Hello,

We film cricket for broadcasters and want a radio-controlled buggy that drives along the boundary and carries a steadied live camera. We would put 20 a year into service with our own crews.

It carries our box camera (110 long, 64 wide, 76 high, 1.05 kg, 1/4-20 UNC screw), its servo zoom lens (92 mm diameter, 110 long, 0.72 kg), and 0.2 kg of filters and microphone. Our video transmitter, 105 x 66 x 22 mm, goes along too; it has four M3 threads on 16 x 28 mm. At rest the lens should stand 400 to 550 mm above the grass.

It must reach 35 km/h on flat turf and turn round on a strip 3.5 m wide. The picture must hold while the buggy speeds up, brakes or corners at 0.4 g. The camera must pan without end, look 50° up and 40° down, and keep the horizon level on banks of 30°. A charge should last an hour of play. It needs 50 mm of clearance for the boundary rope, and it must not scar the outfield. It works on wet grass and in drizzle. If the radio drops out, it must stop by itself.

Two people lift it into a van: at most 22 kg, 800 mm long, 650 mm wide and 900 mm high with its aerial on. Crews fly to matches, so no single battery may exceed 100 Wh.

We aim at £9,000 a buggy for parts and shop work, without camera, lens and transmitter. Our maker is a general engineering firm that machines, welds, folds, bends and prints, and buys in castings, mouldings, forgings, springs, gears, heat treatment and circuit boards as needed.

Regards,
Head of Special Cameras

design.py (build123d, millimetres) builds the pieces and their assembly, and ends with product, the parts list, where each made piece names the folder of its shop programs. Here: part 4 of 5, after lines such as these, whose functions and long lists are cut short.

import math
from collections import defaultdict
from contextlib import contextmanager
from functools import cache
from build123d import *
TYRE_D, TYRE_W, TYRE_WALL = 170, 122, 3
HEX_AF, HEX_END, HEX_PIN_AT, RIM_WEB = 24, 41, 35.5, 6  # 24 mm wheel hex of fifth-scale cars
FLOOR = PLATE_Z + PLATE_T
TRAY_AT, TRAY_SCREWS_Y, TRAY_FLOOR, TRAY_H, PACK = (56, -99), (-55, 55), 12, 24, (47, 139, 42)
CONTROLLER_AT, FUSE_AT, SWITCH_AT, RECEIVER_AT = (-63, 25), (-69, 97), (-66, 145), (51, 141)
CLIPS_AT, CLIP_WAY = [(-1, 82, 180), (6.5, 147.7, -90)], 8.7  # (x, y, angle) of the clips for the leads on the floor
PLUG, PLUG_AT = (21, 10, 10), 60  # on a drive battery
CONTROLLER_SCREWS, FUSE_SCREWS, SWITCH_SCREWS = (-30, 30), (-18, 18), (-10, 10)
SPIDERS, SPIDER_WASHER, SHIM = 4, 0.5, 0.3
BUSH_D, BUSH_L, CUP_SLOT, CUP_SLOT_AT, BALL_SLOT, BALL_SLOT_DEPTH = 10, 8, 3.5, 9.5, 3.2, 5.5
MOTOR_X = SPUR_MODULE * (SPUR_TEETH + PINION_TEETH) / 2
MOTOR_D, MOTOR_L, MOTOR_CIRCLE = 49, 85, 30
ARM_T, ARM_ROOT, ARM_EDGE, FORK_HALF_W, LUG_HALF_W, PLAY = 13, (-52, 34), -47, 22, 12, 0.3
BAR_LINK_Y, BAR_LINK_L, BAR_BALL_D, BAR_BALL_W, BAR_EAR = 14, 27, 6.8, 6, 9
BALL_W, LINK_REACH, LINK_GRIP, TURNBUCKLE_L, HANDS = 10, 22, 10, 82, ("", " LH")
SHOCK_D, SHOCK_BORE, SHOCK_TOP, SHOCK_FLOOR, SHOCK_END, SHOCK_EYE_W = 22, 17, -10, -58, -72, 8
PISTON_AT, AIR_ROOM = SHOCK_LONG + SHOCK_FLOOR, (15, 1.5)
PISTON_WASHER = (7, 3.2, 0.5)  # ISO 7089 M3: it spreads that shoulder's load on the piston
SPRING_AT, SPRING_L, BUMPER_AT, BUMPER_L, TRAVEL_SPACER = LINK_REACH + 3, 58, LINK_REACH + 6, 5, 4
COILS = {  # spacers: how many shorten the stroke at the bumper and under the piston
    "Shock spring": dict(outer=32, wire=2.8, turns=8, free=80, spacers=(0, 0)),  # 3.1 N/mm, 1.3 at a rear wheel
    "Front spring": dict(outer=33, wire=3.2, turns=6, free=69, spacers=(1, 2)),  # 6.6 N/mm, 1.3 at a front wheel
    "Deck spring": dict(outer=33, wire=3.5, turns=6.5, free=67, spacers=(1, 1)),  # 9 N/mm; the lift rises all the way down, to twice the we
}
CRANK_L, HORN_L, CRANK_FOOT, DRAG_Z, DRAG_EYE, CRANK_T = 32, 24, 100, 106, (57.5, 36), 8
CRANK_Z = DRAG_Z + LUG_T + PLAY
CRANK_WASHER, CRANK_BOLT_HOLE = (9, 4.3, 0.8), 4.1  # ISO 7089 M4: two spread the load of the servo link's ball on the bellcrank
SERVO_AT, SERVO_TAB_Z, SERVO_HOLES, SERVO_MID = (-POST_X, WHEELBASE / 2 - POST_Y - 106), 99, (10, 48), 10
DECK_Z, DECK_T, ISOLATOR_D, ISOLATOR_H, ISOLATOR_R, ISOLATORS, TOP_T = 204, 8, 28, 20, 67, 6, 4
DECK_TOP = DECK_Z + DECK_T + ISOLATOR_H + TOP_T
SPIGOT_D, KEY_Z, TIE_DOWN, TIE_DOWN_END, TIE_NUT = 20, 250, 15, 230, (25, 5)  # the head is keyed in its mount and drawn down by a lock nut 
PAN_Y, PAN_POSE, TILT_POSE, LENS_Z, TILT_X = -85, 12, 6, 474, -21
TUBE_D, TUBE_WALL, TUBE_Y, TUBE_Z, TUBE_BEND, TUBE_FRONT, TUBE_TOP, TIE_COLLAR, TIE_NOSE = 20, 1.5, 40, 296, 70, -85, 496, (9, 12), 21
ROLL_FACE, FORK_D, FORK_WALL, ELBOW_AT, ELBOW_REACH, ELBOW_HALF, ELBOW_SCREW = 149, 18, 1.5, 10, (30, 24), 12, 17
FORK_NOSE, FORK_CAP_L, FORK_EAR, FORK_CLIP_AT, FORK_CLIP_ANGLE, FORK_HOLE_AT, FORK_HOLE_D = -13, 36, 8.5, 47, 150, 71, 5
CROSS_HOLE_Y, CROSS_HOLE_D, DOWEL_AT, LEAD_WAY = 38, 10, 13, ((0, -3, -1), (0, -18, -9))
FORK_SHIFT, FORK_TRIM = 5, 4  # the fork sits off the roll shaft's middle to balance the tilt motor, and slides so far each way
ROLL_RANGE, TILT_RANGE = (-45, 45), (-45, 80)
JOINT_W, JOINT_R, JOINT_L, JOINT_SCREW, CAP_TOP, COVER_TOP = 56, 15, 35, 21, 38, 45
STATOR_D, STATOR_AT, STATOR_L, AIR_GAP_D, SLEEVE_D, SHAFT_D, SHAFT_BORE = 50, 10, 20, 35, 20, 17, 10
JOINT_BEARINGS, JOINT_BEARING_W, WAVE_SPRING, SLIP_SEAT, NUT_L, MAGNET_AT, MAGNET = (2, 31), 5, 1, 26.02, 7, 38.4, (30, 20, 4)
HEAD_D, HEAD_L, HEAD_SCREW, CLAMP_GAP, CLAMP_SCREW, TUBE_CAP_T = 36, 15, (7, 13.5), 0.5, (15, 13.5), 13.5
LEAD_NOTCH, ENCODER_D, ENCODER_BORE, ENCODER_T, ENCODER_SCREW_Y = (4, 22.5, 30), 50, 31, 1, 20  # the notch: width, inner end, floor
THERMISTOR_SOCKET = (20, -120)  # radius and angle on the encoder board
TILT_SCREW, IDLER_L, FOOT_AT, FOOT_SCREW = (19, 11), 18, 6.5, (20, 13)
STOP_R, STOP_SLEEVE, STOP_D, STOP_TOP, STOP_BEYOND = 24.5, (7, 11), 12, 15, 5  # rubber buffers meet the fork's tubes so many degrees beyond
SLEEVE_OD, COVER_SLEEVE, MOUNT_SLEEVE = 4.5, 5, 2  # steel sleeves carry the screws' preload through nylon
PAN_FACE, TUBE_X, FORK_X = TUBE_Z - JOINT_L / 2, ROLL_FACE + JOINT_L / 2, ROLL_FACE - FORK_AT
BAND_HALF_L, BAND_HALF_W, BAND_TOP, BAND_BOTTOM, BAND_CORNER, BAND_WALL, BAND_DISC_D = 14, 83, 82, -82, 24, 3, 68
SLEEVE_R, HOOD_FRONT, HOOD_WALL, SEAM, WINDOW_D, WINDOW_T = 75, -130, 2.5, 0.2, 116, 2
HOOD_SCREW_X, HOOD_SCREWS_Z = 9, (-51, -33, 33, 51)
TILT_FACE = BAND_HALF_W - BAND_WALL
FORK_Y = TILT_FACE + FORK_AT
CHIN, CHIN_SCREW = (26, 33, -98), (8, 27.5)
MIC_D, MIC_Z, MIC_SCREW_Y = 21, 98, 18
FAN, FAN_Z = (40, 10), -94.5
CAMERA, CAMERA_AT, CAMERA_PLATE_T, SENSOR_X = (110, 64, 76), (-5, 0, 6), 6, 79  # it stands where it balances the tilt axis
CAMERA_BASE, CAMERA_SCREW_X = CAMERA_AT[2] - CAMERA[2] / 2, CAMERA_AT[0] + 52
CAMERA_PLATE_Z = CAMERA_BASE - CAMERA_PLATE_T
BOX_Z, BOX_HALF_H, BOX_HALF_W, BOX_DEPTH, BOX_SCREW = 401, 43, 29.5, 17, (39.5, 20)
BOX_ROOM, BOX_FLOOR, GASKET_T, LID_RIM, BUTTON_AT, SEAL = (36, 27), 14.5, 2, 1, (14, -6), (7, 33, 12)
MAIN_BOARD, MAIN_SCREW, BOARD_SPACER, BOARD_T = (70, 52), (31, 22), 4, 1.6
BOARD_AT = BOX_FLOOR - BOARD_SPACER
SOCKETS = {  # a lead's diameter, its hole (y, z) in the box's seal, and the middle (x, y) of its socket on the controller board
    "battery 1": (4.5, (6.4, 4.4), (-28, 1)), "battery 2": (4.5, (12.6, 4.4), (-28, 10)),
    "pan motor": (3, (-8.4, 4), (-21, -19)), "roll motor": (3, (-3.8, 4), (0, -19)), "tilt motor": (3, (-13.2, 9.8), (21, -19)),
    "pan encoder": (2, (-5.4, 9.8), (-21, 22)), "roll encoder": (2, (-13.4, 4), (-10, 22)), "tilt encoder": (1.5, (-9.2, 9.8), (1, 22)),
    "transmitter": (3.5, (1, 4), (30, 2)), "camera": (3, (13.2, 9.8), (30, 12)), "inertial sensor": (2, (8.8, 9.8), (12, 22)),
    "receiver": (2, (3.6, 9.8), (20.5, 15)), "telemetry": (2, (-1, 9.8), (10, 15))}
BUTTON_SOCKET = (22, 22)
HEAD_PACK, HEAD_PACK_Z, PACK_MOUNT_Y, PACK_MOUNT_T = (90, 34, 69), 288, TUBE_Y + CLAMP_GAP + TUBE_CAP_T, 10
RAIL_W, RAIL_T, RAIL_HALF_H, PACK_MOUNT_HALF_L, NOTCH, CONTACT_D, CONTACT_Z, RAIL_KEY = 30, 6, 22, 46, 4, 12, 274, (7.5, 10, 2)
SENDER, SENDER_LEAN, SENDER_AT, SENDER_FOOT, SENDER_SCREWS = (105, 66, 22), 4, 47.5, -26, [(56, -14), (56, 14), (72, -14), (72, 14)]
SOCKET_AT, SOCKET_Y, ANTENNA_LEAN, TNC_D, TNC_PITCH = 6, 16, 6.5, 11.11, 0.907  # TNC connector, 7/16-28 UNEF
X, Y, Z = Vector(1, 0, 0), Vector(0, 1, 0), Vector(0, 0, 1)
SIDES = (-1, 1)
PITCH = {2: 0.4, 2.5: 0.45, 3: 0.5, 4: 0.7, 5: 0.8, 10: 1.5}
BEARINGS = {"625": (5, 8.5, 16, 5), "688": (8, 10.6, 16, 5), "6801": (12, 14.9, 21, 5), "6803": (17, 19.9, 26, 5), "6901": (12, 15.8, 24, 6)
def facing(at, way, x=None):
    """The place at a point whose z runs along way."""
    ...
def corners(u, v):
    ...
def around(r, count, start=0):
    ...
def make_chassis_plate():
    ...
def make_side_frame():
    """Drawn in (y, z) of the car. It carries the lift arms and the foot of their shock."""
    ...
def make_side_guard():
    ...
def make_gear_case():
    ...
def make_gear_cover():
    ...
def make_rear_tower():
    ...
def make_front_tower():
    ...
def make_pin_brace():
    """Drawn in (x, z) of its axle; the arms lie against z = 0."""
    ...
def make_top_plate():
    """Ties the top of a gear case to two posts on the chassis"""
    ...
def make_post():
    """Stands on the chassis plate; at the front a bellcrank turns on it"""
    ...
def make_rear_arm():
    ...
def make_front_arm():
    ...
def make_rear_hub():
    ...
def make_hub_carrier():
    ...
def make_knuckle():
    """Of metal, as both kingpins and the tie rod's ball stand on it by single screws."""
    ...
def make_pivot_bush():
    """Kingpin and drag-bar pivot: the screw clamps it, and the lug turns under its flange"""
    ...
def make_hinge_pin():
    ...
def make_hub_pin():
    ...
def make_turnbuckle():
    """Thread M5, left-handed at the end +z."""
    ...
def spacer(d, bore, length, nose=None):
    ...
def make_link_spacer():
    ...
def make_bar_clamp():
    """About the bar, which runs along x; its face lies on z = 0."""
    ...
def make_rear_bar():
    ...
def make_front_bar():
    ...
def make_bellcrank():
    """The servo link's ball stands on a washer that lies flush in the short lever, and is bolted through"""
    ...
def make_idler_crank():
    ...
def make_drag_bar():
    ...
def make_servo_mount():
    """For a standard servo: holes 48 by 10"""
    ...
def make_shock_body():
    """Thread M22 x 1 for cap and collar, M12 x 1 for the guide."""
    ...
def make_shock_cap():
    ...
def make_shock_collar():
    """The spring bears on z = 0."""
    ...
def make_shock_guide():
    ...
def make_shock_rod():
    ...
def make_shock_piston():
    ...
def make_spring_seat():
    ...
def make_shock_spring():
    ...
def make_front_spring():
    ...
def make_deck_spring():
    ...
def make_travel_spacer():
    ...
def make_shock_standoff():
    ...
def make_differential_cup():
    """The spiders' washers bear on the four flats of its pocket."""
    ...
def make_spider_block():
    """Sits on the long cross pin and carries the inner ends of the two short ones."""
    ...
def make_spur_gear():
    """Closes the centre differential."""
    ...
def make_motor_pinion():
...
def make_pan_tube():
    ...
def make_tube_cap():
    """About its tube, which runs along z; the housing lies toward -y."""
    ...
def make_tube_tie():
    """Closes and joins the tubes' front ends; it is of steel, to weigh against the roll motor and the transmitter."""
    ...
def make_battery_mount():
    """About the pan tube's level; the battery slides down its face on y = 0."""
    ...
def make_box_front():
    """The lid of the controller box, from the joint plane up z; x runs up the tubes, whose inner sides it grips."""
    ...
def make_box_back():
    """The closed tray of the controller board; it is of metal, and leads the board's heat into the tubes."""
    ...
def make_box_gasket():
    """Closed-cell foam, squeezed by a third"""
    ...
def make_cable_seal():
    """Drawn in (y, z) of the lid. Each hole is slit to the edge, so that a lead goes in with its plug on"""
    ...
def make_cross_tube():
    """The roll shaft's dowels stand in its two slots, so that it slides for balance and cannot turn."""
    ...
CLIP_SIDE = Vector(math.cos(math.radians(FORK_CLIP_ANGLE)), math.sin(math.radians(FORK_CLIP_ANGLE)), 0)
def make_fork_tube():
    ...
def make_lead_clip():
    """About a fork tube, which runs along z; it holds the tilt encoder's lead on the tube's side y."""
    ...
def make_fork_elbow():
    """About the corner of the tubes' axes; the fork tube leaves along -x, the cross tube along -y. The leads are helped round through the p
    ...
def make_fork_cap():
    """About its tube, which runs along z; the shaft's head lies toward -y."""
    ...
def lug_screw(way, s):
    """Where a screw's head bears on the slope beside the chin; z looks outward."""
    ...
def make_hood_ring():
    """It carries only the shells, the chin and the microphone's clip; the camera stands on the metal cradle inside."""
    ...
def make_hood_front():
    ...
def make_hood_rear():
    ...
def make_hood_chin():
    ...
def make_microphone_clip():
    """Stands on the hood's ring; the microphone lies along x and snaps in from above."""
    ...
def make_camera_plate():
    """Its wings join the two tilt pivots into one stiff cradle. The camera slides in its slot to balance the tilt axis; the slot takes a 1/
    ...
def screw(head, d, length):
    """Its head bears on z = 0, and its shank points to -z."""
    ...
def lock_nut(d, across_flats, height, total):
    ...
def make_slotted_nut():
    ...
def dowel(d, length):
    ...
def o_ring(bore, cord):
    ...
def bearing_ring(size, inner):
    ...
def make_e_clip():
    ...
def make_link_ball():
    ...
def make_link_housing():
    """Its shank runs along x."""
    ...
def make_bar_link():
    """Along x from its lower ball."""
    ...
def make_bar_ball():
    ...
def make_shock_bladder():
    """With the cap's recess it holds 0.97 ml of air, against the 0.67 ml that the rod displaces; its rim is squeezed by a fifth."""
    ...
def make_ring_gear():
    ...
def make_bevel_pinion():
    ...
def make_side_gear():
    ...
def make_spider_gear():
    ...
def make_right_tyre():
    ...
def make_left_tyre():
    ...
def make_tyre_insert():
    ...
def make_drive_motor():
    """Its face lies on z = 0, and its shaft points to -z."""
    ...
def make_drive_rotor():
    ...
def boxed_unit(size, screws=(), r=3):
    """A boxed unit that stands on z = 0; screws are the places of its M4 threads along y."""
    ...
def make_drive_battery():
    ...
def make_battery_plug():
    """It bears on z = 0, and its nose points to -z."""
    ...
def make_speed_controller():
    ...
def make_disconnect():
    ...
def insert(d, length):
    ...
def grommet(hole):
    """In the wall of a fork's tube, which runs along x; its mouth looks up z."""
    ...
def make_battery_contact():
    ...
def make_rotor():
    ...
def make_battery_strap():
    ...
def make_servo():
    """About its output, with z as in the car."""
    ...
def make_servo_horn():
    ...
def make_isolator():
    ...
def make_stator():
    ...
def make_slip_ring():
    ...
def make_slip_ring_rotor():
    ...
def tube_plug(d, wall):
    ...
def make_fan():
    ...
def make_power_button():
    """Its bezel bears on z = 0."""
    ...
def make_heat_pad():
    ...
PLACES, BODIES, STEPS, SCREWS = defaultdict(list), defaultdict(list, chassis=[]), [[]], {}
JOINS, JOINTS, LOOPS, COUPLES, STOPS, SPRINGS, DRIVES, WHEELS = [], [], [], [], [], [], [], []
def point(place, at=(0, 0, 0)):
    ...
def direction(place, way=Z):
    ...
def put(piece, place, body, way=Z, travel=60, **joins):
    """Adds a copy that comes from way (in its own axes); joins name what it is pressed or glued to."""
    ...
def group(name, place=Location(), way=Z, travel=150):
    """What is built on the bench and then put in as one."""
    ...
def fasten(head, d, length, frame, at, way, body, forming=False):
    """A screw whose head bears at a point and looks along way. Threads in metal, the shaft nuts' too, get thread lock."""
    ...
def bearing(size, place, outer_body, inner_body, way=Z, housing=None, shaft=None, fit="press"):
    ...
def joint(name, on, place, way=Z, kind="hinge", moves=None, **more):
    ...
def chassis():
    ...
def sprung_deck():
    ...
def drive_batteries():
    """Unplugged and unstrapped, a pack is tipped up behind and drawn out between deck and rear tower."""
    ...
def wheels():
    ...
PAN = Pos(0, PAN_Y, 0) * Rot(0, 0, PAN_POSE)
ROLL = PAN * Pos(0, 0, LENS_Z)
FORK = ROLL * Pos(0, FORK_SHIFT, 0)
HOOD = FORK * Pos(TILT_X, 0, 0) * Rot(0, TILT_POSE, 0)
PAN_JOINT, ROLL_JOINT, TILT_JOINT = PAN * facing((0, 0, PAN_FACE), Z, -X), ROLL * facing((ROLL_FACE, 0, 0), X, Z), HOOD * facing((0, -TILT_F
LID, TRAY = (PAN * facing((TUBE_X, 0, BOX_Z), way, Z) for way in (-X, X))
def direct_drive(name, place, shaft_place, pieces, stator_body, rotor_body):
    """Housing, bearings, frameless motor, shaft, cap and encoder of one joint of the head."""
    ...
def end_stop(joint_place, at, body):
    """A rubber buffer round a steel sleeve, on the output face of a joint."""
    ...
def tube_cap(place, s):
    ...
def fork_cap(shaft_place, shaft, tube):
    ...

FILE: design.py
def hood():
    """Ring, tilt motor, idler, camera and shells; gives the places and names of its two shafts."""
    put("Hood ring", HOOD, "tilt")
    shafts = [FORK * facing((TILT_X, s * TILT_FACE, 0), -s * Y, X) for s in SIDES]
    idler = HOOD * facing((0, TILT_FACE, 0), -Y, X)
    with group("tilt motor", TILT_JOINT, [Z * 20, X * -120]):
        _, near, motor = direct_drive("tilt", TILT_JOINT, shafts[0], ("Tilt housing", "Joint shaft", "Tilt cover"), "tilt", "roll")
    with group("tilt idler", idler, [Z * 20, X * -120]):
        housing = put("Idler housing", idler, "tilt")
        ring = bearing("6803", idler * Pos(0, 0, JOINT_BEARINGS[0]), "tilt", "roll", housing=housing)[1]
        far = put("Idler shaft", shafts[1], "roll", -Z, 30, press=ring)
        put("Shaft nut", shafts[1] * Pos(0, 0, JOINT_BEARINGS[0] + JOINT_BEARING_W), "roll", travel=20)
    for place in (TILT_JOINT, idler):
        for x, y in CHEEK_SCREWS + corners(*TILT_SCREW):
            fasten("button", 3, 8, place, (x, y, -BAND_WALL), -Z, "tilt")
    for at in TILT_STOPS:
        end_stop(idler, at, "tilt")
    with group("camera", HOOD, X, 150):
        put("Camera", HOOD * Pos(*CAMERA_AT), "tilt")
        put("Camera plate", HOOD * Pos(0, 0, CAMERA_PLATE_Z), "tilt", -Z, 20)
        put("Camera screw", HOOD * facing((CAMERA_SCREW_X, 0, CAMERA_PLATE_Z), -Z), "tilt", travel=20)
        sensor = HOOD * facing((SENSOR_X, 0, CAMERA_PLATE_Z), -Z, X)
        put("Inertial sensor", sensor, "tilt", travel=20)
        for s in SIDES:
            fasten("button", 3, 8, sensor, (0, s * 14, 3), Z, "tilt")
    for x, y in corners(FOOT_SCREW[0], TILT_FACE - FOOT_SCREW[1]):
        fasten("button", 4, 12, HOOD, (x, y, CAMERA_PLATE_Z), -Z, "tilt")
    put("Zoom lens", HOOD * facing(CAMERA_AT, -X), "tilt", travel=60)
    for piece, way in (("Hood front", -1), ("Hood rear", 1)):
        holes = [facing((way * HOOD_SCREW_X, s * TILT_FACE, z), s * Y) for s in SIDES for z in HOOD_SCREWS_Z]
        with group(piece, HOOD, way * X, 130):
            shell = put(piece, HOOD, "tilt")
            for hole in holes:
                put("Insert M3", HOOD * hole, "tilt", travel=10, press=shell)  # set with heat
            if way < 0:
                put("Hood window", HOOD * facing((HOOD_FRONT + 6 - WINDOW_T, 0, 0), X), "tilt", travel=150, glue=shell)  # elastic bond: neutral silicone fills the 1 mm gap round its edge, and its face lies dry
        for hole in holes:
            fasten("button", 3, 8, HOOD * hole, (0, 0, BAND_WALL), Z, "tilt")
        for s in SIDES:
            fasten("button", 3, 12, HOOD * lug_screw(way, s), (0, 0, 0), Z, "tilt", True)
    with group("chin", HOOD, -Z, 20):
        put("Hood chin", HOOD, "tilt")
        put("Fan", HOOD * Pos(0, 0, FAN_Z), "tilt", travel=20)
    for x, y in corners(*CHIN_SCREW):
        fasten("button", 3, 12, HOOD, (x, y, BAND_BOTTOM - 4), -Z, "tilt", True)
    put("Microphone clip", HOOD, "tilt", travel=20)
    for s in SIDES:
        fasten("button", 3, 12, HOOD, (0, s * MIC_SCREW_Y, BAND_TOP + 4), Z, "tilt", True)
    DRIVES.append({"joint": "tilt", "by": motor, "rated": 0.8, "peak": 2.0, "speed": 180})
    return zip(shafts, (near, far))


def controller_box(tubes):
    """All leads are plugged into the open tray from the front, and then the lid is closed over them."""
    board, button = TRAY * facing((0, 0, BOARD_AT), -Z, X), LID * Pos(*BUTTON_AT, BOX_DEPTH)
    with group("box back", TRAY, Z, 40):
        tray = put("Controller box back", TRAY, "pan")
        put("Heat pad", board, "pan", travel=20, glue=tray)
        for x, y in corners(*MAIN_SCREW):
            put("Board spacer", board * Pos(x, y, -BOARD_SPACER), "pan", travel=20)
        put("Controller board", board, "pan", travel=30)
        for x, y in corners(*MAIN_SCREW):
            fasten("cap", 2, 8, board, (x, y, BOARD_T), Z, "pan")
        put("Box gasket", LID * Pos(0, 0, (LID_RIM - PLAY - GASKET_T) / 2), "pan", travel=20)
    with group("box front", LID, Z, 40):
        lid = put("Controller box front", LID, "pan")
        put("Power button", button, "pan", travel=20)
        put("Thin nut M12x1", button * facing((0, 0, -2), -Z), "pan", travel=20)
        put("Cable seal", LID * facing((-BOX_HALF_H, 0, 0), X, Y), "pan", -Y, 20, glue=lid)
        put("Head receiver", LID * Pos(-35, 0, BOX_DEPTH), "pan", travel=20, glue=lid)  # on foam tape
    for x, y in corners(*BOX_SCREW):
        fasten("button", 3, 30, TRAY, (x, y, BOX_DEPTH), Z, "pan", True)
    JOINS.extend([half, tube, "clamp"] for half in (lid, tray) for tube in tubes)


def fork(roll_shaft_at, roll_shaft):
    """The bare fork is clamped to the roll shaft first; the hood then slides in along its tubes."""
    tubes = []
    with group("fork", FORK, -X, 60):
        cross = put("Cross tube", FORK * facing((FORK_X, 0, 0), Y, X), "roll")
        for s in SIDES:
            put("Grommet 10", ROLL * facing((FORK_X, s * CROSS_HOLE_Y, 0), -Z, Y), "roll", travel=15, snap=cross)
            corner_at, along = FORK * Pos(FORK_X, s * FORK_Y, 0) * Rot(90 - 90 * s, 0, 0), FORK * facing((TILT_X, s * FORK_Y, 0), X, -s * Y)
            elbow = put("Fork elbow", corner_at, "roll", Y, 40, glue=cross)
            tubes.append(put("Fork tube", along, "roll", -Z, 30, glue=elbow))
            for way in (X, Y):
                fasten("button", 3, 4, corner_at, -ELBOW_SCREW * way - ELBOW_HALF * Z, -Z, "roll")
            put("Grommet 5", along * facing((0, 0, FORK_HOLE_AT), Y, Z), "roll", travel=15, snap=tubes[-1])
            put("Tube plug 18", along * facing((0, 0, FORK_NOSE), -Z), "roll", travel=15, press=tubes[-1])
            put("Tube plug 18", corner_at * facing((0, ELBOW_HALF, 0), Y), "roll", travel=15, press=elbow)
            if s < 0:
                put("Lead clip", along * Pos(0, 0, FORK_CLIP_AT), "roll", CLIP_SIDE, 15)
                fasten("button", 3, 4, along, CLIP_SIDE * (FORK_D / 2 + 2) + FORK_CLIP_AT * Z, CLIP_SIDE, "roll")
    fork_cap(roll_shaft_at, roll_shaft, cross)
    with group("hood", FORK, -X, 160):
        pivots = hood()
    for (shaft_place, shaft), tube in zip(pivots, tubes):
        fork_cap(shaft_place, shaft, tube)

def head():
    with group("head", travel=60):
        with group("pan motor"):
            pan_housing, pan_shaft, motor = direct_drive("pan", PAN_JOINT, Pos(0, PAN_Y, PAN_FACE), ("Motor housing", "Pan shaft", "Motor cover"), "pan", "deck")
            put("Pin 4x8", facing((0, PAN_Y + SHAFT_BORE / 2 + 0.2, KEY_Z), Y), "deck", travel=15, press=pan_shaft)
        DRIVES.append({"joint": "pan", "by": motor, "rated": 0.8, "peak": 2.0, "speed": 180})
        with group("roll motor", ROLL_JOINT, Z, 60):
            roll_shaft_at = ROLL * facing((ROLL_FACE, 0, 0), X, Y)
            roll_housing, roll_shaft, motor = direct_drive("roll", ROLL_JOINT, roll_shaft_at, ("Motor housing", "Joint shaft", "Transmitter bracket"), "pan", "roll")
            for s in SIDES:
                put("Pin 4x8", roll_shaft_at * facing((s * DOWEL_AT, 0, -1), -Z), "roll", travel=25, press=roll_shaft)
            end_stop(ROLL_JOINT, ROLL_STOP, "pan")
        DRIVES.append({"joint": "camera roll", "by": motor, "rated": 0.8, "peak": 2.0, "speed": 120})
        tubes = []
        for s in SIDES:
            tubes.append(put("Pan tube", PAN * Pos(0, s * TUBE_Y, 0), "pan", s * Y))
            clamps = [pan_housing, roll_housing, tube_cap(PAN_JOINT, -s), tube_cap(ROLL_JOINT, -s)]
            JOINS.extend([tubes[-1], other, "clamp"] for other in clamps)
            put("Tube plug 20", PAN * Pos(TUBE_X, s * TUBE_Y, TUBE_TOP), "pan", travel=15, press=tubes[-1])
            mount = PAN * Rot(0, 0, 90 - 90 * s) * Pos(0, PACK_MOUNT_Y + PACK_MOUNT_T, TUBE_Z)
            lock = mount * facing((PACK_MOUNT_HALF_L, -PACK_MOUNT_T / 2, 0), X)
            with group(f"{'near' if s < 0 else 'far'} battery mount", mount, Y, 30):
                holder = put("Battery mount", mount, "pan")
                put("Insert M4", lock, "pan", travel=12, press=holder)  # set with heat
                put("Battery contact", mount * facing((0, -PACK_MOUNT_T, CONTACT_Z - TUBE_Z), Y), "pan", -Z, 10, glue=holder)
            for x, z in corners(*CLAMP_SCREW):
                fasten("button", 3, 20, ROLL_JOINT, (x, -s * PACK_MOUNT_Y, JOINT_L / 2 + z), -s * Y, "pan")
                put("Mount sleeve", mount * facing((x, -PACK_MOUNT_T, z), Y), "pan", travel=15)
                fasten("button", 3, 25, mount, (x, MOUNT_SLEEVE - PACK_MOUNT_T, z), Y, "pan")
            put("Head battery", mount * Pos(0, 0, HEAD_PACK_Z - TUBE_Z), "pan", travel=58)
            fasten("thumb", 4, 45, lock, (0, 0, 45 + RAIL_W / 2 - NOTCH - PACK_MOUNT_HALF_L), Z, "pan")
        put("Tube tie", PAN * Pos(TUBE_FRONT, 0, TUBE_Z), "pan", -X, 30, glue=tubes)
        controller_box(tubes)
        sender = ROLL_JOINT * SENDER_PLACE
        put("Video transmitter", sender, "pan", travel=30)
        for x, y in SENDER_SCREWS:
            fasten("button", 3, 12, sender, (x, y, -8), -Z, "pan")
        put("Antenna", sender * facing((SENDER_FOOT + SENDER[0], 0, SOCKET_AT), X, Z), "pan", travel=20)
        fork(roll_shaft_at, roll_shaft)
    put("Lock nut KM2", facing((0, PAN_Y, DECK_TOP), -Z, X), "deck", [35 * Z, 330 * Y])  # 25 N m on thread lock: its 8 kN hold the shoulder shut up to 4 g
    joint("pan", "deck", PAN_JOINT)  # its load lies 20 mm behind the axis, which the motor's peak holds up to 1.5 g
    joint("camera roll", "pan", ROLL_JOINT, moves="roll", range=list(ROLL_RANGE))
    joint("tilt", "roll", HOOD, Y, range=[end - TILT_POSE for end in TILT_RANGE])


def lay_out():
    chassis()
    sprung_deck()
    wheels()
    head()
    drive_batteries()


# ---------------------------------------------------------------- the pieces

BLACK, PALE, STEEL, NYLON = "#17181b anodised", "#a9a49a anodised", "blackened steel", "#16171a plastic"
ALLOY, HARD_ALLOY, TOUGH, STAINLESS = "aluminium 6061-T6", "aluminium 7075-T6", "alloy steel 42CrMo4", "stainless steel 303"


def thread(male, d, pitch, start, end, left=False):
    return {"male": male, "d": d, "pitch": pitch, "from": list(start), "to": list(end), **({"left": True} if left else {})}


def axial(male, d, pitch, *ends, left=False):
    return thread(male, d, pitch, *((0, 0, z) for z in ends), left)


def made(material, finish, names, **more):
    return {name: {"folder": name.lower().replace(" ", "_").replace("-", "_"), "material": material, "finish": finish, **more} for name in names.split(", ")}


def bought(name, grams, finish=NYLON, material="ABS", **more):
    return {"bought": name, "grams": grams, "finish": finish, "material": material, **more}


def standard_screw(head, d, length, forming):
    if not forming and head != "thumb":
        return {"bought": f"{dict(cap='ISO4762', button='ISO7380', countersunk='ISO10642')[head]} M{d}x{length}", "finish": "stainless steel" if d < 4 and head == "button" else STEEL}
    name = f"thread-forming {head} screw for plastics {d} x {length}" if forming else f"knurled thumb screw M{d} x {length}"
    return {"bought": name, "material": "steel", "finish": "#a3202a paint" if (head, d) == ("thumb", 4) else "stainless steel" if d == 4 and length in (25, 30) else STEEL,
            "threads": [axial(True, d, -0.4 * d if forming else PITCH[d], -0.62 * d * (head == "countersunk"), -length)]}


def plate_threads(screws):
    return [thread(False, 4, PITCH[4], (0, y, 0), (0, y, 10)) for y in screws]


def pieces():
    steel_gear = dict(finish="steel", material="case-hardening steel 16MnCr5")
    link_names, tyre_name = {hand: f"ball link, M5{hand} shank, 4 mm ball bore" for hand in HANDS}, f"chevron turf tyre {TYRE_D} x {TYRE_W} with foam insert"
    gimbal_motor, drive_motor = "frameless brushless torque motor 50 x 20, 14.4 V, 1.7 ohm, 0.26 N m/A, 2 N m peak, with thermistor", "brushless motor 4985, 800 rpm/V, 29.6 V 3000 W, with Hall sensor encoder and cross-drilled shaft"
    servo, slip_ring = "steering servo 7.4 V 4.4 N m with potentiometer and sprung saver horn", "capsule slip ring 12.4 mm, 6 x 2 A"
    shaft_thread = axial(True, SHAFT_D, 1, SHAFT_END - NUT_L + 1, SHAFT_END)
    bar_link = f"anti-roll bar link, {BAR_LINK_L} between two 3 mm ball joints, one with a grub screw"
    return {
        **made(HARD_ALLOY, PALE, "Chassis plate"),
        **made(HARD_ALLOY, BLACK, "Rear tower, Front tower, Pin brace, Wheel hex"),
        **made(ALLOY, BLACK, "Knuckle, Side frame, Top plate, Post, Link spacer, Drag bar, Shock foot, Motor mount, Bearing block, Differential cup, Lift arm, Lift bar, "
               "Pivot spacer, Deck bracket, Lower deck, Upper deck, Head mount, Motor housing, Tilt housing, Idler housing, Motor cap, Rotor sleeve, Pan tube, Tube cap, Cross tube, Fork tube, "
               "Fork elbow, Fork cap, Camera plate, Controller box back"),
        **made("steel C45", STEEL, "Tube tie"),
        **made("foam", "dark grey foam", "Box gasket, Cable seal"),
        **made("PA12", NYLON, "Side guard, Gear case, Gear cover, Rear arm, Front arm, Rear hub, Hub carrier, Cable clip, Bar clamp, Bellcrank, Idler crank, Servo mount, Gear guard, Rim, "
               "Battery tray, Receiver box, Motor cover, Tilt cover, Transmitter bracket, Lead clip, Battery mount, Controller box front, Hood ring, Hood front, Hood rear, Hood chin, Microphone clip"),
        **made("PA12", "#8f9094 plastic", "Receiver lid"),
        **made(TOUGH, STEEL, "Spur gear, Motor pinion, Drive cup, Shaft coupling, Centre shaft, Shaft ball, Wheel shaft, Joint barrel, Spider block"),
        **made(TOUGH, STEEL, "Stub axle", threads=[axial(True, 10, 1.5, HEX_END + RIM_WEB - 1, HEX_END + RIM_WEB + 15)]),
        **made(STAINLESS, "stainless steel", "Pivot bush, Hinge pin, Hub pin, Shock standoff"),
        **made(STAINLESS, "stainless steel", "Turnbuckle", threads=[axial(True, 5, 0.8, s * TURNBUCKLE_L / 2, s * (TURNBUCKLE_L / 2 - 16), left=s > 0) for s in SIDES]),
        **made(STAINLESS, "stainless steel", "Shock rod", threads=[axial(True, 5, 0.8, LINK_REACH - LINK_GRIP, LINK_REACH + 1), axial(True, 3, 0.5, PISTON_AT + 2, PISTON_AT + 9)]),
        **made("stainless spring steel 301", STEEL, "Rear anti-roll bar, Front anti-roll bar", flexible=True),
        **made("spring steel", "#17181b paint", ", ".join(COILS)),
        **made(ALLOY, PALE, "Shock body", threads=[axial(True, SHOCK_D, 1, SHOCK_TOP - 2, SHOCK_TOP - 46), axial(False, 12, 1, SHOCK_END, SHOCK_END + 5.5)]),
        **made(ALLOY, PALE, "Shock cap", threads=[axial(False, SHOCK_D, 1, SHOCK_TOP - 10, SHOCK_TOP - 2)]),
        **made(ALLOY, BLACK, "Shock collar", threads=[axial(False, SHOCK_D, 1, -3, 4)]),
        **made("acetal (POM)", NYLON, "Shock guide", threads=[axial(True, 12, 1, SHOCK_END + 1.5, SHOCK_END + 5.5)]),
        **made("acetal (POM)", NYLON, "Shock piston, Spring seat, Travel spacer"),
        **made(HARD_ALLOY, BLACK, "Joint shaft", threads=[shaft_thread]),
        **made(HARD_ALLOY, BLACK, "Pan shaft", threads=[shaft_thread, axial(True, TIE_DOWN, 1, TIE_DOWN_END - PAN_FACE, DECK_TOP + 1.5 - PAN_FACE)]),
        **made(HARD_ALLOY, BLACK, "Idler shaft", threads=[axial(True, SHAFT_D, 1, IDLER_END - NUT_L + 1, IDLER_END)]),
        **made(STAINLESS, "stainless steel", "Shaft nut", threads=[axial(False, SHAFT_D, 1, 0, NUT_L)]),
        **made("FR4", "green plastic", "Encoder board, Controller board"),
        **{name: standard_screw(*sizes) for name, sizes in SCREWS.items()},
        **{f"Bearing {size} {ring}": {"bought": f"BEARING {size}"} for size in BEARINGS for ring in ("inner", "outer")},  # bearings 625, 688, 6801 and 6901 are sealed, 2RS; the head's 6803 are shielded, ZZ
        **{f"Pin {size}": {"bought": f"hardened dowel pin ISO 8734 {size}", "finish": "steel", "material": "bearing steel 100Cr6"} for size in ("3x14", "3x16", "3x20", "3x30", "4x8", "4x24")},
        **{f"Shim {size}": bought(f"hardened shim ring {size}x{thick}", grams, "steel", "spring steel") for size, thick, grams in (("3x6", SPIDER_WASHER, 0.08), ("8x14", SHIM, 0.24), ("18x21", SHIM, 0.21))},
        **{f"O-ring {size}": {"bought": f"ORING {size}"} for size in ("5x2", "8x1.5")},
        **{f"Lock nut {size}": {"bought": f"ISO10511 {size}", "finish": STEEL} for size in ("M3", "M4", "M10")},
        **{f"Washer {size}": {"bought": f"ISO7089 {size}"} for size in ("M3", "M4", "M10")},
        **{f"Thin nut {size}": {"bought": f"ISO4035 {size}", "finish": STEEL} for size in ("M5", "M12x1")},
        "Lock nut KM2": bought("slotted lock nut DIN 981 KM2, M15 x 1", 11, STEEL, "steel", threads=[axial(False, TIE_DOWN, 1, 0, TIE_NUT[1])]),
        "Insert M4": {"bought": "INSERT M4x8"},
        "E-clip 4": {"bought": "DIN6799 4"}, "Insert M3": {"bought": "INSERT M3x6"},
        "Thin nut M5 LH": bought("thin nut M5, left-hand thread", 0.6, STEEL, "steel", threads=[axial(False, 5, 0.8, 0, 2.5, left=True)]),
        **{f"Link housing{hand}": bought(name, 2.5, material="PA6-GF30", threads=[thread(False, 5, 0.8, (LINK_REACH, 0, 0), (LINK_REACH - LINK_GRIP - 3, 0, 0), bool(hand))]) for hand, name in link_names.items()},
        **{f"Link ball{hand}": bought(name, 3, "steel", "stainless steel") for hand, name in link_names.items()},
        "Bar link": bought(bar_link, 1.5, material="PA6-GF30"), "Bar ball": bought(bar_link, 1, STEEL, "stainless steel"),
        "Plain bush": bought(f"wrapped bronze plain bush 8 x {BUSH_D} x {BUSH_L}", 2, "bronze", "bronze"),
        "Shock bladder": bought("shock bladder 17 mm", 0.5, material="silicone"), "Shock bumper": bought("shock bump stop 12 x 5", 0.6, "black rubber", "rubber"),
        "Ring gear": bought("bevel ring gear, module 1, 50 teeth, with bearing hub", 72, **steel_gear),
        "Bevel pinion": bought("bevel pinion, module 1, 12 teeth, on an 8 mm shaft", 18, **steel_gear),
        "Side gear": bought("differential side gear, module 1, 16 teeth, on an 8 mm shaft", 13, **steel_gear),
        "Spider gear": bought("differential spider gear, module 1, 10 teeth", 1.3, **steel_gear),
        "Left tyre": bought(tyre_name, 400, "#141416 rubber", "rubber NR"), "Right tyre": bought(tyre_name, 400, "#141416 rubber", "rubber NR"),
        "Tyre insert": bought(tyre_name, 80, "dark grey foam", "foam"),
        "Drive motor": bought(drive_motor, 520, BLACK, "aluminium", threads=[thread(False, 4, 0.7, (x, y, 0), (x, y, 8)) for x, y in around(MOTOR_CIRCLE / 2, 4, 45)]),
        "Drive motor rotor": bought(drive_motor, 260, "steel", "steel"),
        "Speed controller": bought("brushless speed controller 8S 200 A with current limit, fan, 7.4 V regulator and fail-safe brake", 260, BLACK, "aluminium", threads=plate_threads(CONTROLLER_SCREWS)),
        "Main fuse": bought("MIDI fuse 80 A 58 V in its holder", 45, threads=plate_threads(FUSE_SCREWS)),
        "Battery disconnect": bought("battery isolator switch 48 V 200 A", 90, threads=plate_threads(SWITCH_SCREWS)),
        "Drive receiver": bought("radio receiver 2.4 GHz 7.4 V with fail-safe and switched output", 12),
        "Drive battery": bought("lithium battery 14.8 V 5.2 Ah 77 Wh, hard case, with socket, protection and thermistor", 560),
        "Battery plug": bought("keyed right-angle battery plug, 2 poles, 120 A", 12, material="PA6"),
        "Battery strap": bought("hook-and-loop strap 20 mm", 8, "black fabric", "fabric"),
        "Steering servo": bought(servo, 70, BLACK, "aluminium"),
        "Servo saver horn": bought(servo, 14, BLACK, "aluminium", threads=[thread(False, 4, 0.7, (-HORN_L, 0, CRANK_Z), (-HORN_L, 0, CRANK_Z + CRANK_T))]),
        "Isolator": bought("rubber bobbin mount 28 x 20, M5 both ends", 28, "black rubber", "rubber NR", threads=[axial(False, 5, 0.8, 0, 8), axial(False, 5, 0.8, ISOLATOR_H, ISOLATOR_H - 8)]),
        "Gimbal stator": bought(gimbal_motor, 135, "copper", "steel"), "Gimbal rotor": bought(gimbal_motor, 85, "steel", "steel"),
        "Ring magnet": bought("diametric ring magnet {} x {} x {} N42 for the encoder".format(*MAGNET), 12, "steel", "steel"),
        "Wave spring": bought("wave spring washer for a 26 mm bearing seat, 45 N at 1 mm", 0.4, "steel", "spring steel"),
        "Stop sleeve": bought("steel spacer sleeve 4.2 x {} x {}".format(*STOP_SLEEVE), 2, STEEL, "steel"),
        "Stop buffer": bought(f"rubber sleeve {STOP_SLEEVE[0]} x {STOP_D} x {STOP_TOP - BAND_WALL}", 1, "black rubber", "rubber NBR"),
        "Board spacer": bought(f"nylon spacer 2.2 x 5 x {BOARD_SPACER}", 0.1, material="PA6"),
        "Heat pad": bought(f"thermal gap pad {BOARD_SPACER} mm, 5 W/mK", 9, "grey rubber", "silicone"),
        "Power button": bought("latching push button switch 12 mm, IP67, 24 V 1 A", 6, BLACK, "aluminium", threads=[axial(True, 12, 1, 0, -11)]),
        "Fan": bought("fan {} x {}, 12 V 1 W".format(*FAN), 14),
        "Slip ring": bought(slip_ring, 7), "Slip ring rotor": bought(slip_ring, 2),
        **{f"Grommet {d}": bought(f"open rubber grommet for a {d} mm hole in a 1.5 mm wall", 0.3, "black rubber", "rubber EPDM") for d in (FORK_HOLE_D, CROSS_HOLE_D)},
        **{name: bought(f"steel spacer sleeve 3.2 x {SLEEVE_OD} x {length}", 0.06 * length, "steel", "stainless steel") for name, length in (("Cover sleeve", COVER_SLEEVE), ("Mount sleeve", MOUNT_SLEEVE))},
        "Battery contact": bought("sprung battery contact block, 3 poles, 15 A", 2),
        "Tube plug 20": bought("tube plug 20", 2, material="LDPE"), "Tube plug 18": bought("tube plug 18", 2, material="LDPE"),
        "Head battery": bought("lithium camera battery 14.4 V 3.3 Ah 48 Wh 15 A with protection and thermistor", 340),
        "Head receiver": bought("radio receiver 900 MHz 5 V for aim, zoom and focus", 20),
        "Video transmitter": bought("COFDM video transmitter 11 to 17 V 14 W", 260, BLACK, "aluminium",
                                    threads=[*(thread(False, 3, 0.5, (x, y, 0), (x, y, 6)) for x, y in SENDER_SCREWS), thread(True, TNC_D, TNC_PITCH, (SENDER_FOOT + SENDER[0], 0, SOCKET_AT), (SENDER_FOOT + SENDER[0] + 6, 0, SOCKET_AT))]),
        "Antenna": bought("omnidirectional rod antenna 50 ohm", 75, threads=[axial(False, TNC_D, TNC_PITCH, 0, 6)]),
        "Camera": bought("box camera 11 to 17 V 10 W, with a 12 V outlet", 1050, BLACK, "aluminium", threads=[thread(False, 6.35, 1.27, *((CAMERA_SCREW_X - CAMERA_AT[0], 0, z - CAMERA[2] / 2) for z in (0, 7))), thread(False, 50, 1, (0, 0, 0), (4, 0, 0))]),
        "Zoom lens": bought("servo zoom lens", 720, BLACK, "aluminium", threads=[axial(True, 50, 1, 0, -4)]),
        "Camera screw": bought("camera screw 1/4-20 UNC", 6, "stainless steel", "stainless steel", threads=[axial(True, 6.35, 1.27, 0, -11)]),
        "Inertial sensor": bought("inertial sensor module 3.3 V, gyroscope and accelerometer", 6),
        "Hood window": bought(f"glass disc {WINDOW_D} x {WINDOW_T}, for an elastic bond of neutral silicone", 53, "clear", "glass"),
    }


def copies(name, piece):
    return [place * piece for place in PLACES[name]]


def screws(name):
    return copies(name, screw(*SCREWS[name][:3]))


# ---------------------------------------------------------------- cables

def on(body, frame, *points):
    return [(body, Vector(point(frame, at))) for at in points]


def cable(d, *legs, finish="black rubber", bend=4):
    """A cable along the corners of its legs, each rounded to so many diameters where there is room."""
    bodies, at = zip(*sum(legs, []))
    spans = [b - a for a, b in zip(at, at[1:])]
    wants = [0, *(bend * d * math.tan(math.radians(a.get_angle(b)) / 2) for a, b in zip(spans, spans[1:])), 0]
    shares = [min(1, span.length / max(a + b, 0.01)) for span, a, b in zip(spans, wants, wants[1:])]
    cuts = [want * min(shares[max(k - 1, 0):k + 1]) for k, want in enumerate(wants)]
    through = []
    for k, span in enumerate(spans):
        way = span.normalized()
        for body, p in ((bodies[k], at[k] + way * cuts[k]), (bodies[k + 1], at[k + 1] - way * cuts[k + 1])):
            if not through or math.dist(through[-1][1], tuple(p)) > 0.5:
                through.append([body, point(Pos(p)), direction(Location(), way)])
    return {"d": d, "finish": finish, "through": through}


def chassis_cables():
    def lead(d, *points, **more):
        return cable(d, on("chassis", Location(), *points), **more)

    def to_receiver(x, y):
        """Along the floor, under the centre shaft and through its clip."""
        return (x, y, low), (RECEIVER_AT[0] - 38, y, low), (RECEIVER_AT[0] - 31, y, FLOOR + 4), (RECEIVER_AT[0] - 17, y, FLOOR + 4)

    def pole(s, side, run):
        """Forward out of a drive battery's plug."""
        return [(s * TRAY_AT[0] + side * 5, TRAY_AT[1] + PLUG_AT + PLUG[1] / 2 + y, high) for y in (0, run)]

    low, high, side, red = FLOOR + 1.55, FLOOR + TRAY_FLOOR + PACK[2] + PLUG[2] / 2, CONTROLLER_AT[0] + 20, "#8c1c1c rubber"
    along, across_at = CLIPS_AT[0][0] - CLIP_WAY, CLIPS_AT[1][1] - CLIP_WAY
    return [
        lead(7, *pole(-1, 1, 22), (-30, -12, high + 16), (30, -12, high + 16), *reversed(pole(1, -1, 22))),
        lead(7, *pole(-1, -1, 30), (-75, 36, high - 9), (-75, 84, high - 10), (-75, 84, FLOOR + 22), finish=red),  # it dips under the lift arms' bar
        lead(7, (-69, FUSE_AT[1] + 24, 76), (-69, SWITCH_AT[1] - 16, 76), finish=red),
        lead(7, (-53, SWITCH_AT[1] - 15.6, 76), (-53, CONTROLLER_AT[1] + 40, 76), finish=red),
        lead(7, *pole(1, 1, 36), (40, 8, high + 14), (-51, 8, high + 14), (-51, -6, FLOOR + 54), (-51, -6, FLOOR + 34)),
        *(lead(7, (side, y, 76), (-12, y, 74), (MOTOR_X - 18.5, y, 76)) for y in (42, 50, 58)),
        lead(3, (side, 34, 74), (-12, 34, 71), (MOTOR_X - 16.5, 34, 74)),
        lead(3, (side, 54, low + 1), (along + 1.6, 54, low), *to_receiver(along + 1.6, across_at - 1.6), bend=3),
        lead(3, (SERVO_AT[0] + 10, 108, 74), (along - 1.6, 114, 72), (along - 1.6, 126, low), *to_receiver(along - 1.6, across_at + 1.6), bend=3),
        cable(2, on("chassis", Pos(*RECEIVER_AT, FLOOR), (0, -8, 16), (0, -8, 26), (0, -30, 26), (0, -30, 82)), on("deck lift", Location(), (50, 56, 158), (20, -20, 174)),
              on("deck", Pos(0, PAN_Y, 0), (0, 0, 180), (0, 0, PAN_FACE + SHAFT_END - 20))),
    ]


def head_cables():
    """Leads through shafts and fork are drawn in with their contacts crimped on, and the plugs' housings are clicked on after; the video lead's end is a DIN 1.0/2.3 plug of 6.6."""
    floor, front, fork_l, board = BOX_Z - BOX_HALF_H, TUBE_X - BOX_DEPTH - 3, FORK_X - TILT_X, BOARD_T - BOARD_AT + 1

    def to_board(name, *legs, **more):
        """Ends the legs with a drip loop, the way up through the seal, and the socket."""
        d, (y, z), at = SOCKETS[name]
        over = [(at[0] - 6, at[1], z + 2)] * (at[0] > -20)
        return cable(d, *legs, on("pan", LID, (-BOX_HALF_H - 17, y, z), (-BOX_ROOM[0] + 4, y, z), *over, (*at, z + 2), (*at, board)), **more)

    def down_the_fork(s, start, aside, clip_y):
        """From inside a fork tube round the elbow, out under the cross tube, and to the clip on the box in a loop that lies inward and stays slack up to the buffer."""
        hole = s * CROSS_HOLE_Y - FORK_SHIFT
        return (on("roll", FORK * Pos(TILT_X, 0, 0), (start, s * FORK_Y, aside), (fork_l, s * FORK_Y, aside), (fork_l + aside, hole - s, 3), (fork_l + aside, hole, -22))
                + on("pan", PAN, (front - 29 + aside, s * 4 + aside, 452), (front - 29 - s * aside, s * 4 + aside, 427), (front, clip_y, 432), (front, clip_y, floor - 22)))

    def through_idler(aside, clip_y):
        return on("tilt", HOOD, (0, 48, aside)) + down_the_fork(1, 0, aside, clip_y)

    def from_encoder(body, place, *onward):
        return on(body, place, *((x, y, CAP_TOP + ENCODER_T + z) for x, y, z in ((-21, 0, 2), *onward)))

    def from_stator(body, place, *onward):
        return on(body, place, (-23.5, 0, LEAD_NOTCH[2] + 1.6), (-33, 0, CAP_TOP + 2), *onward)

    def thermistor(body, place):
        """From the winding up the notch, round the encoder board's edge, and under the cover to its socket."""
        (r, angle), level = THERMISTOR_SOCKET, CAP_TOP + ENCODER_T + 1.5
        return cable(1, on(body, place, (-23.3, -0.8, LEAD_NOTCH[2] + 2), (-23.8, -1, CAP_TOP - 2.4), (-27, -1.2, CAP_TOP + 0.4), (-26, -5.3, level - 0.5)),
                     on(body, place * Rot(0, 0, angle), (r, -7, level), (r, 0, level)), bend=3)

    def down_tilt_shaft(x, y):
        return on("tilt", TILT_JOINT, (-20, y, COVER_TOP + 1.5), (x, y, COVER_TOP + 1.5), (x, y, 8))

    def from_sender(s):
        return on("pan", sender, *((SENDER_FOOT - x, s * SOCKET_Y, SOCKET_AT - 1) for x in (9, 23)))

    hank = [(122 + x + k, -26 + 2.2 * k + y, 330 + z - k) for k in range(7) for x, y, z in ((6, 0, 26), (20, 0.5, 18), (6, 1.1, -14), (-8, 1.6, -6))]
    sender, side, top = ROLL_JOINT * SENDER_PLACE, CAMERA[1] / 2, CAMERA_AT[2] + CAMERA[2] / 2
    return [
        *(to_board(f"battery {k}", on("pan", PAN, (0, s * PACK_MOUNT_Y, CONTACT_Z), (0, s * 26, CONTACT_Z), (36, s * 24, CONTACT_Z), (46, s * 23, 294), (108, s * 20, 296), (146, 10 + 4 * s, 314))) for k, s in enumerate(SIDES, 1)),
        to_board("pan motor", from_stator("pan", PAN_JOINT, (-50, 4, CAP_TOP)), on("pan", PAN, (70, -8, 300), (112, -8, 298), (146, -8, 314))),
        to_board("pan encoder", from_encoder("pan", PAN_JOINT, (-28, -4, 3), (-46, -4, 3)), on("pan", PAN, (70, -4, 304), (112, -4, 302), (144, -5, 318))),
        to_board("roll motor", from_stator("pan", ROLL_JOINT, (-48, 0, CAP_TOP - 1)), on("pan", PAN, (TUBE_X + 19.5, -4, floor - 24))),
        to_board("roll encoder", from_encoder("pan", ROLL_JOINT, (-28, 5, 3), (-44, 9, -2)), on("pan", PAN, (TUBE_X + 19.5, -13, floor - 20))),
        to_board("tilt motor", from_stator("tilt", TILT_JOINT, (-44, -14, CAP_TOP + 5), (-34, -22, COVER_TOP + 1.5), (-26, -1.2, COVER_TOP + 1.5)), down_tilt_shaft(2, -1.2), down_the_fork(-1, 0, -1.2, -24)),
        to_board("tilt encoder", from_encoder("tilt", TILT_JOINT, (-32, 3, 2), (-32, 3, 7.5)), down_tilt_shaft(0, 2), on("roll", FORK * facing((TILT_X, -TILT_FACE, 0), Y, X), *LEAD_WAY),
                 on("roll", FORK * Pos(TILT_X, -FORK_Y, 0), (10, 2, 26), (28, 0, 26), (FORK_CLIP_AT - 8, 0, 9.8), (FORK_CLIP_AT + 9, 0, 9.8), (FORK_HOLE_AT - 5, 0, 15), (FORK_HOLE_AT, 0, 15)), down_the_fork(-1, FORK_HOLE_AT, 1.6, -21)),
        to_board("telemetry", on("pan", PAN, (0, 0, PAN_FACE + COVER_TOP), (0, 0, PAN_FACE + COVER_TOP + 6), (26, -14, PAN_FACE + COVER_TOP + 1.5), (38, -20, PAN_FACE + COVER_TOP), (48, -27, 305), (96, -27, 303), (80, -27, 320), (90, -27, 346), *hank, (142, -1, 336)), bend=10),
        to_board("receiver", on("pan", PAN, (TUBE_X - 28, 3.6, BOX_Z - 45), (TUBE_X - 28, 3.6, floor - 17))),
        to_board("camera", on("tilt", HOOD, (84, side, -2.4), (84, 48, -2.4)), through_idler(-2.4, 20.5)),
        to_board("inertial sensor", on("tilt", HOOD, (SENSOR_X - 9, 6, CAMERA_PLATE_Z - 5.5), (56, 14, CAMERA_PLATE_Z - 8), (50, 44, CAMERA_PLATE_Z - 8), (36, 52, 0)), through_idler(0, 23.3)),
        to_board("transmitter", from_sender(-1), on("pan", PAN, (TUBE_X + 34, -12, floor - 17))),
        cable(2.8, on("tilt", HOOD, (84, side, 2.5), (84, 48, 2.5)), through_idler(2.5, 26), on("pan", PAN, (TUBE_X + 34, 20, floor - 22)), from_sender(1)[::-1]),
        cable(1.6, on("pan", sender, *((SENDER_FOOT + SENDER[0] + x, 0, SOCKET_AT) for x in (0, 16)))),  # the antenna's feed, inside its foot
        cable(3, on("tilt", HOOD, (-19, 0, CAMERA_AT[2] + 31), (-19, 0, top + 14), (11, 0, top + 14), (11, 0, top))),
        cable(1.5, on("tilt", HOOD, (0, 0, FAN_Z + FAN[1]), (0, 0, -62), (44, -40, -56), (60, -42, -10), (60, -side, -10))),
        cable(2, on("pan", LID, (*BUTTON_AT, BOX_DEPTH - 15), (*BUTTON_AT, -3), (BUTTON_SOCKET[0], 8, -3), (*BUTTON_SOCKET, 8), (*BUTTON_SOCKET, board))),
        thermistor("pan", PAN_JOINT), thermistor("pan", ROLL_JOINT), thermistor("tilt", TILT_JOINT),
    ]


# Supply rails
#   29.6 V, 111 A peak: two drive batteries in series, each on a plug, through the 80 A main fuse and the disconnect to the speed controller (7 mm silicone leads of 10 mm2)
#   7.4 V, 6 A: the speed controller's regulator, to the drive receiver and on to the servo (3 mm leads)
#   14.4 V, 12 A: two head batteries, each through a 15 A fuse and an ideal diode (4.5 mm leads of 1.5 mm2, on angled plugs), then the transistor that the power button switches (2 mm lead)
#   14.4 V, 10 A for the head's motors: through a shunt, by which the controller holds their sum to that, and the transistor that the run line switches
#   12 V, 0.1 A: the camera's outlet, for the fan (1.5 mm lead)
#   5 V, 2 A: the step-down converter on the controller board, for the head receiver and the 3.3 V regulator
#   3.3 V, 0.5 A: the controller, the three encoders, the motors' thermistors and the inertial sensor
# Drives, sensors and their cables
#   drive motor and its Hall sensors: speed controller, limited to 111 A, three 7 mm phase leads and a 3 mm sensor lead
#   steering servo: drive receiver, 3 mm lead
#   stop button, on the remote: it, a lost signal or the open disconnect brakes the car and drops the receiver's run line, which passes the slip ring and cuts the head's motors
#   pan, roll and tilt motors: a driver each on the controller board (3.1 A rated, limited to 7.8 A), by the motor's own 3 mm lead and a 10 A plug
#   their encoders and thermistors: controller board, a lead of five cores from each encoder board, into which the thermistor's 1 mm lead is plugged; a winding over 100 C lowers its motor's current
#   inertial sensor: controller board, 2 mm lead through the tilt idler and the far fork tube
#   camera and zoom lens: 14.4 V behind a 2 A fuse of their own, and control, from the controller board, 3 mm lead by the same way
#   video transmitter: 14.4 V behind a 2 A fuse of its own, and a 2.8 mm coaxial lead from the camera
#   head receiver: controller board, 2 mm lead; telemetry from the car comes through the slip ring
def cables():
    return chassis_cables() + head_cables()


if __name__ == "__main__":
    lay_out()
    assembly = Compound(children=[
        *copies("Chassis plate", make_chassis_plate()),  # Chassis plate
        *copies("Rear tower", make_rear_tower()),  # Rear tower
        *copies("Front tower", make_front_tower()),  # Front tower
        *copies("Pin brace", make_pin_brace()),  # Pin brace
        *copies("Wheel hex", make_wheel_hex()),  # Wheel hex
        *copies("Side frame", make_side_frame()),  # Side frame
        *copies("Top plate", make_top_plate()),  # Top plate
        *copies("Post", make_post()),  # Post
        *copies("Link spacer", make_link_spacer()),  # Link spacer
        *copies("Drag bar", make_drag_bar()),  # Drag bar
        *copies("Shock foot", make_shock_foot()),  # Shock foot
        *copies("Motor mount", make_motor_mount()),  # Motor mount
        *copies("Bearing block", make_bearing_block()),  # Bearing block
        *copies("Differential cup", make_differential_cup()),  # Differential cup
        *copies("Lift arm", make_lift_arm()),  # Lift arm
        *copies("Lift bar", make_lift_bar()),  # Lift bar

        *copies("Pivot spacer", make_pivot_spacer()),  # Pivot spacer
        *copies("Deck bracket", make_deck_bracket()),  # Deck bracket
        *copies("Lower deck", make_lower_deck()),  # Lower deck
        *copies("Upper deck", make_upper_deck()),  # Upper deck
        *copies("Head mount", make_head_mount()),  # Head mount
        *copies("Motor housing", make_motor_housing()),  # Motor housing
        *copies("Tilt housing", make_tilt_housing()),  # Tilt housing
        *copies("Idler housing", make_idler_housing()),  # Idler housing
        *copies("Motor cap", make_motor_cap()),  # Motor cap
        *copies("Rotor sleeve", make_rotor_sleeve()),  # Rotor sleeve
        *copies("Pan tube", make_pan_tube()),  # Pan tube
        *copies("Tube cap", make_tube_cap()),  # Tube cap
        *copies("Cross tube", make_cross_tube()),  # Cross tube
        *copies("Fork tube", make_fork_tube()),  # Fork tube
        *copies("Fork elbow", make_fork_elbow()),  # Fork elbow
        *copies("Fork cap", make_fork_cap()),  # Fork cap
        *copies("Camera plate", make_camera_plate()),  # Camera plate
        *copies("Side guard", make_side_guard()),  # Side guard
        *copies("Gear case", make_gear_case()),  # Gear case
        *copies("Gear cover", make_gear_cover()),  # Gear cover
        *copies("Rear arm", make_rear_arm()),  # Rear arm
        *copies("Front arm", make_front_arm()),  # Front arm
        *copies("Rear hub", make_rear_hub()),  # Rear hub
        *copies("Hub carrier", make_hub_carrier()),  # Hub carrier
        *copies("Knuckle", make_knuckle()),  # Knuckle
        *copies("Bar clamp", make_bar_clamp()),  # Bar clamp
        *copies("Bellcrank", make_bellcrank()),  # Bellcrank
        *copies("Idler crank", make_idler_crank()),  # Idler crank
        *copies("Servo mount", make_servo_mount()),  # Servo mount
        *copies("Cable clip", make_cable_clip()),  # Cable clip
        *copies("Gear guard", make_gear_guard()),  # Gear guard
        *copies("Rim", make_rim()),  # Rim
        *copies("Battery tray", make_battery_tray()),  # Battery tray
        *copies("Receiver box", make_receiver_box()),  # Receiver box
        *copies("Receiver lid", make_receiver_lid()),  # Receiver lid
        *copies("Motor cover", make_motor_cover()),  # Motor cover
        *copies("Tilt cover", make_tilt_cover()),  # Tilt cover
        *copies("Transmitter bracket", make_transmitter_bracket()),  # Transmitter bracket
        *copies("Tube tie", make_tube_tie()),  # Tube tie
        *copies("Battery mount", make_battery_mount()),  # Battery mount
        *copies("Controller box front", make_box_front()),  # Controller box front
        *copies("Controller box back", make_box_back()),  # Controller box back
        *copies("Box gasket", make_box_gasket()),  # Box gasket
        *copies("Cable seal", make_cable_seal()),  # Cable seal
        *copies("Lead clip", make_lead_clip()),  # Lead clip
        *copies("Hood ring", make_hood_ring()),  # Hood ring
        *copies("Hood front", make_hood_front()),  # Hood front
        *copies("Hood rear", make_hood_rear()),  # Hood rear
        *copies("Hood chin", make_hood_chin()),  # Hood chin
        *copies("Microphone clip", make_microphone_clip()),  # Microphone clip
        *copies("Spur gear", make_spur_gear()),  # Spur gear
        *copies("Motor pinion", make_motor_pinion()),  # Motor pinion
        *copies("Drive cup", make_drive_cup()),  # Drive cup
        *copies("Shaft coupling", make_shaft_coupling()),  # Shaft coupling
        *copies("Centre shaft", make_centre_shaft()),  # Centre shaft
        *copies("Shaft ball", make_shaft_ball()),  # Shaft ball
        *copies("Wheel shaft", make_wheel_shaft()),  # Wheel shaft
        *copies("Joint barrel", make_joint_barrel()),  # Joint barrel
        *copies("Spider block", make_spider_block()),  # Spider block
        *copies("Stub axle", make_stub_axle()),  # Stub axle
        *copies("Pivot bush", make_pivot_bush()),  # Pivot bush
        *copies("Hinge pin", make_hinge_pin()),  # Hinge pin
        *copies("Hub pin", make_hub_pin()),  # Hub pin
        *copies("Shock standoff", make_shock_standoff()),  # Shock standoff
        *copies("Turnbuckle", make_turnbuckle()),  # Turnbuckle
        *copies("Shock rod", make_shock_rod()),  # Shock rod
        *copies("Rear anti-roll bar", make_rear_bar()),  # Rear anti-roll bar
        *copies("Front anti-roll bar", make_front_bar()),  # Front anti-roll bar
        *copies("Shock spring", make_shock_spring()),  # Shock spring
        *copies("Front spring", make_front_spring()),  # Front spring
        *copies("Deck spring", make_deck_spring()),  # Deck spring
        *copies("Shock body", make_shock_body()),  # Shock body
        *copies("Shock cap", make_shock_cap()),  # Shock cap
        *copies("Shock collar", make_shock_collar()),  # Shock collar
        *copies("Shock guide", make_shock_guide()),  # Shock guide
        *copies("Shock piston", make_shock_piston()),  # Shock piston
        *copies("Spring seat", make_spring_seat()),  # Spring seat
        *copies("Travel spacer", make_travel_spacer()),  # Travel spacer
        *copies("Joint shaft", make_joint_shaft()),  # Joint shaft
        *copies("Pan shaft", make_pan_shaft()),  # Pan shaft
        *copies("Idler shaft", make_idler_shaft()),  # Idler shaft
        *copies("Shaft nut", make_shaft_nut()),  # Shaft nut
        *copies("Encoder board", make_encoder_board()),  # Encoder board
        *copies("Controller board", make_controller_board()),  # Controller board
        *copies("Bearing 625 inner", bearing_ring("625", True)),  # Bearing 625 inner
        *copies("Bearing 625 outer", bearing_ring("625", False)),  # Bearing 625 outer
        *copies("Bearing 688 inner", bearing_ring("688", True)),  # Bearing 688 inner
        *copies("Bearing 688 outer", bearing_ring("688", False)),  # Bearing 688 outer
        *copies("Bearing 6801 inner", bearing_ring("6801", True)),  # Bearing 6801 inner
        *copies("Bearing 6801 outer", bearing_ring("6801", False)),  # Bearing 6801 outer
        *copies("Bearing 6803 inner", bearing_ring("6803", True)),  # Bearing 6803 inner
        *copies("Bearing 6803 outer", bearing_ring("6803", False)),  # Bearing 6803 outer
        *copies("Bearing 6901 inner", bearing_ring("6901", True)),  # Bearing 6901 inner
        *copies("Bearing 6901 outer", bearing_ring("6901", False)),  # Bearing 6901 outer
        *copies("Pin 3x14", dowel(3, 14)),  # Pin 3x14
        *copies("Pin 3x16", dowel(3, 16)),  # Pin 3x16
        *copies("Pin 3x20", dowel(3, 20)),  # Pin 3x20
        *copies("Pin 3x30", dowel(3, 30)),  # Pin 3x30
        *copies("Pin 4x8", dowel(4, 8)),  # Pin 4x8
        *copies("Pin 4x24", dowel(4, 24)),  # Pin 4x24
        *copies("Shim 3x6", spacer(6, 3.05, SPIDER_WASHER)),  # Shim 3x6
        *copies("Shim 8x14", spacer(14, 8.05, SHIM)),  # Shim 8x14
        *copies("Shim 18x21", spacer(20.95, 18, SHIM)),  # Shim 18x21
        *copies("O-ring 5x2", o_ring(5, 2)),  # O-ring 5x2
        *copies("O-ring 8x1.5", o_ring(8, 1.5)),  # O-ring 8x1.5
        *copies("Lock nut M3", lock_nut(3, 5.5, 2.4, 4)),  # Lock nut M3
        *copies("Lock nut M4", lock_nut(4, 7, 3.2, 5)),  # Lock nut M4
        *copies("Lock nut M10", lock_nut(10, 16, 8.4, 11.4)),  # Lock nut M10
        *copies("Washer M3", spacer(*PISTON_WASHER)),  # Washer M3
        *copies("Washer M4", spacer(*CRANK_WASHER)),  # Washer M4
        *copies("Washer M10", spacer(20, 10.5, 2)),  # Washer M10
        *copies("Thin nut M5", lock_nut(5, 8, 2.5, 2.5)),  # Thin nut M5
        *copies("Thin nut M5 LH", lock_nut(5, 8, 2.5, 2.5)),  # Thin nut M5 LH
        *copies("Thin nut M12x1", lock_nut(12, 18, 6, 6)),  # Thin nut M12x1
        *copies("Lock nut KM2", make_slotted_nut()),  # Lock nut KM2
        *copies("Insert M4", insert(4, 8)),  # Insert M4
        *copies("E-clip 4", make_e_clip()),  # E-clip 4
        *copies("Insert M3", insert(3, 6)),  # Insert M3
        *copies("Link housing", make_link_housing()),  # Link housing
        *copies("Link ball", make_link_ball()),  # Link ball
        *copies("Link housing LH", make_link_housing()),  # Link housing LH
        *copies("Link ball LH", make_link_ball()),  # Link ball LH
        *copies("Bar link", make_bar_link()),  # Bar link
        *copies("Bar ball", make_bar_ball()),  # Bar ball
        *copies("Plain bush", spacer(BUSH_D, 8.05, BUSH_L)),  # Plain bush
        *copies("Shock bladder", make_shock_bladder()),  # Shock bladder
        *copies("Shock bumper", spacer(12, 4.8, BUMPER_L)),  # Shock bumper
        *copies("Ring gear", make_ring_gear()),  # Ring gear
        *copies("Bevel pinion", make_bevel_pinion()),  # Bevel pinion
        *copies("Side gear", make_side_gear()),  # Side gear
        *copies("Spider gear", make_spider_gear()),  # Spider gear
        *copies("Left tyre", make_left_tyre()),  # Left tyre
        *copies("Right tyre", make_right_tyre()),  # Right tyre
        *copies("Tyre insert", make_tyre_insert()),  # Tyre insert
        *copies("Drive motor", make_drive_motor()),  # Drive motor
        *copies("Drive motor rotor", make_drive_rotor()),  # Drive motor rotor
        *copies("Speed controller", make_speed_controller()),  # Speed controller
        *copies("Main fuse", boxed_unit((24, 48, 22), FUSE_SCREWS)),  # Main fuse
        *copies("Battery disconnect", make_disconnect()),  # Battery disconnect
        *copies("Drive receiver", boxed_unit((34, 22, 14))),  # Drive receiver
        *copies("Drive battery", make_drive_battery()),  # Drive battery
        *copies("Battery plug", make_battery_plug()),  # Battery plug
        *copies("Battery strap", make_battery_strap()),  # Battery strap
        *copies("Steering servo", make_servo()),  # Steering servo
        *copies("Servo saver horn", make_servo_horn()),  # Servo saver horn
        *copies("Isolator", make_isolator()),  # Isolator
        *copies("Gimbal stator", make_stator()),  # Gimbal stator
        *copies("Gimbal rotor", make_rotor()),  # Gimbal rotor
        *copies("Ring magnet", spacer(*MAGNET)),  # Ring magnet
        *copies("Wave spring", spacer(25.8, 22.5, WAVE_SPRING)),  # Wave spring
        *copies("Stop sleeve", spacer(STOP_SLEEVE[0], 4.2, STOP_SLEEVE[1])),  # Stop sleeve
        *copies("Stop buffer", spacer(STOP_D, STOP_SLEEVE[0] - 0.2, STOP_TOP - BAND_WALL)),  # Stop buffer
        *copies("Board spacer", spacer(5, 2.2, BOARD_SPACER)),  # Board spacer
        *copies("Heat pad", make_heat_pad()),  # Heat pad
        *copies("Power button", make_power_button()),  # Power button
        *copies("Fan", make_fan()),  # Fan
        *copies("Slip ring", make_slip_ring()),  # Slip ring
        *copies("Slip ring rotor", make_slip_ring_rotor()),  # Slip ring rotor
        *copies("Grommet 5", grommet(FORK_HOLE_D)),  # Grommet 5
        *copies("Grommet 10", grommet(CROSS_HOLE_D)),  # Grommet 10
        *copies("Cover sleeve", spacer(SLEEVE_OD, 3.2, COVER_SLEEVE)),  # Cover sleeve
        *copies("Mount sleeve", spacer(SLEEVE_OD, 3.2, MOUNT_SLEEVE)),  # Mount sleeve
        *copies("Battery contact", make_battery_contact()),  # Battery contact
        *copies("Tube plug 20", tube_plug(TUBE_D, TUBE_WALL)),  # Tube plug 20
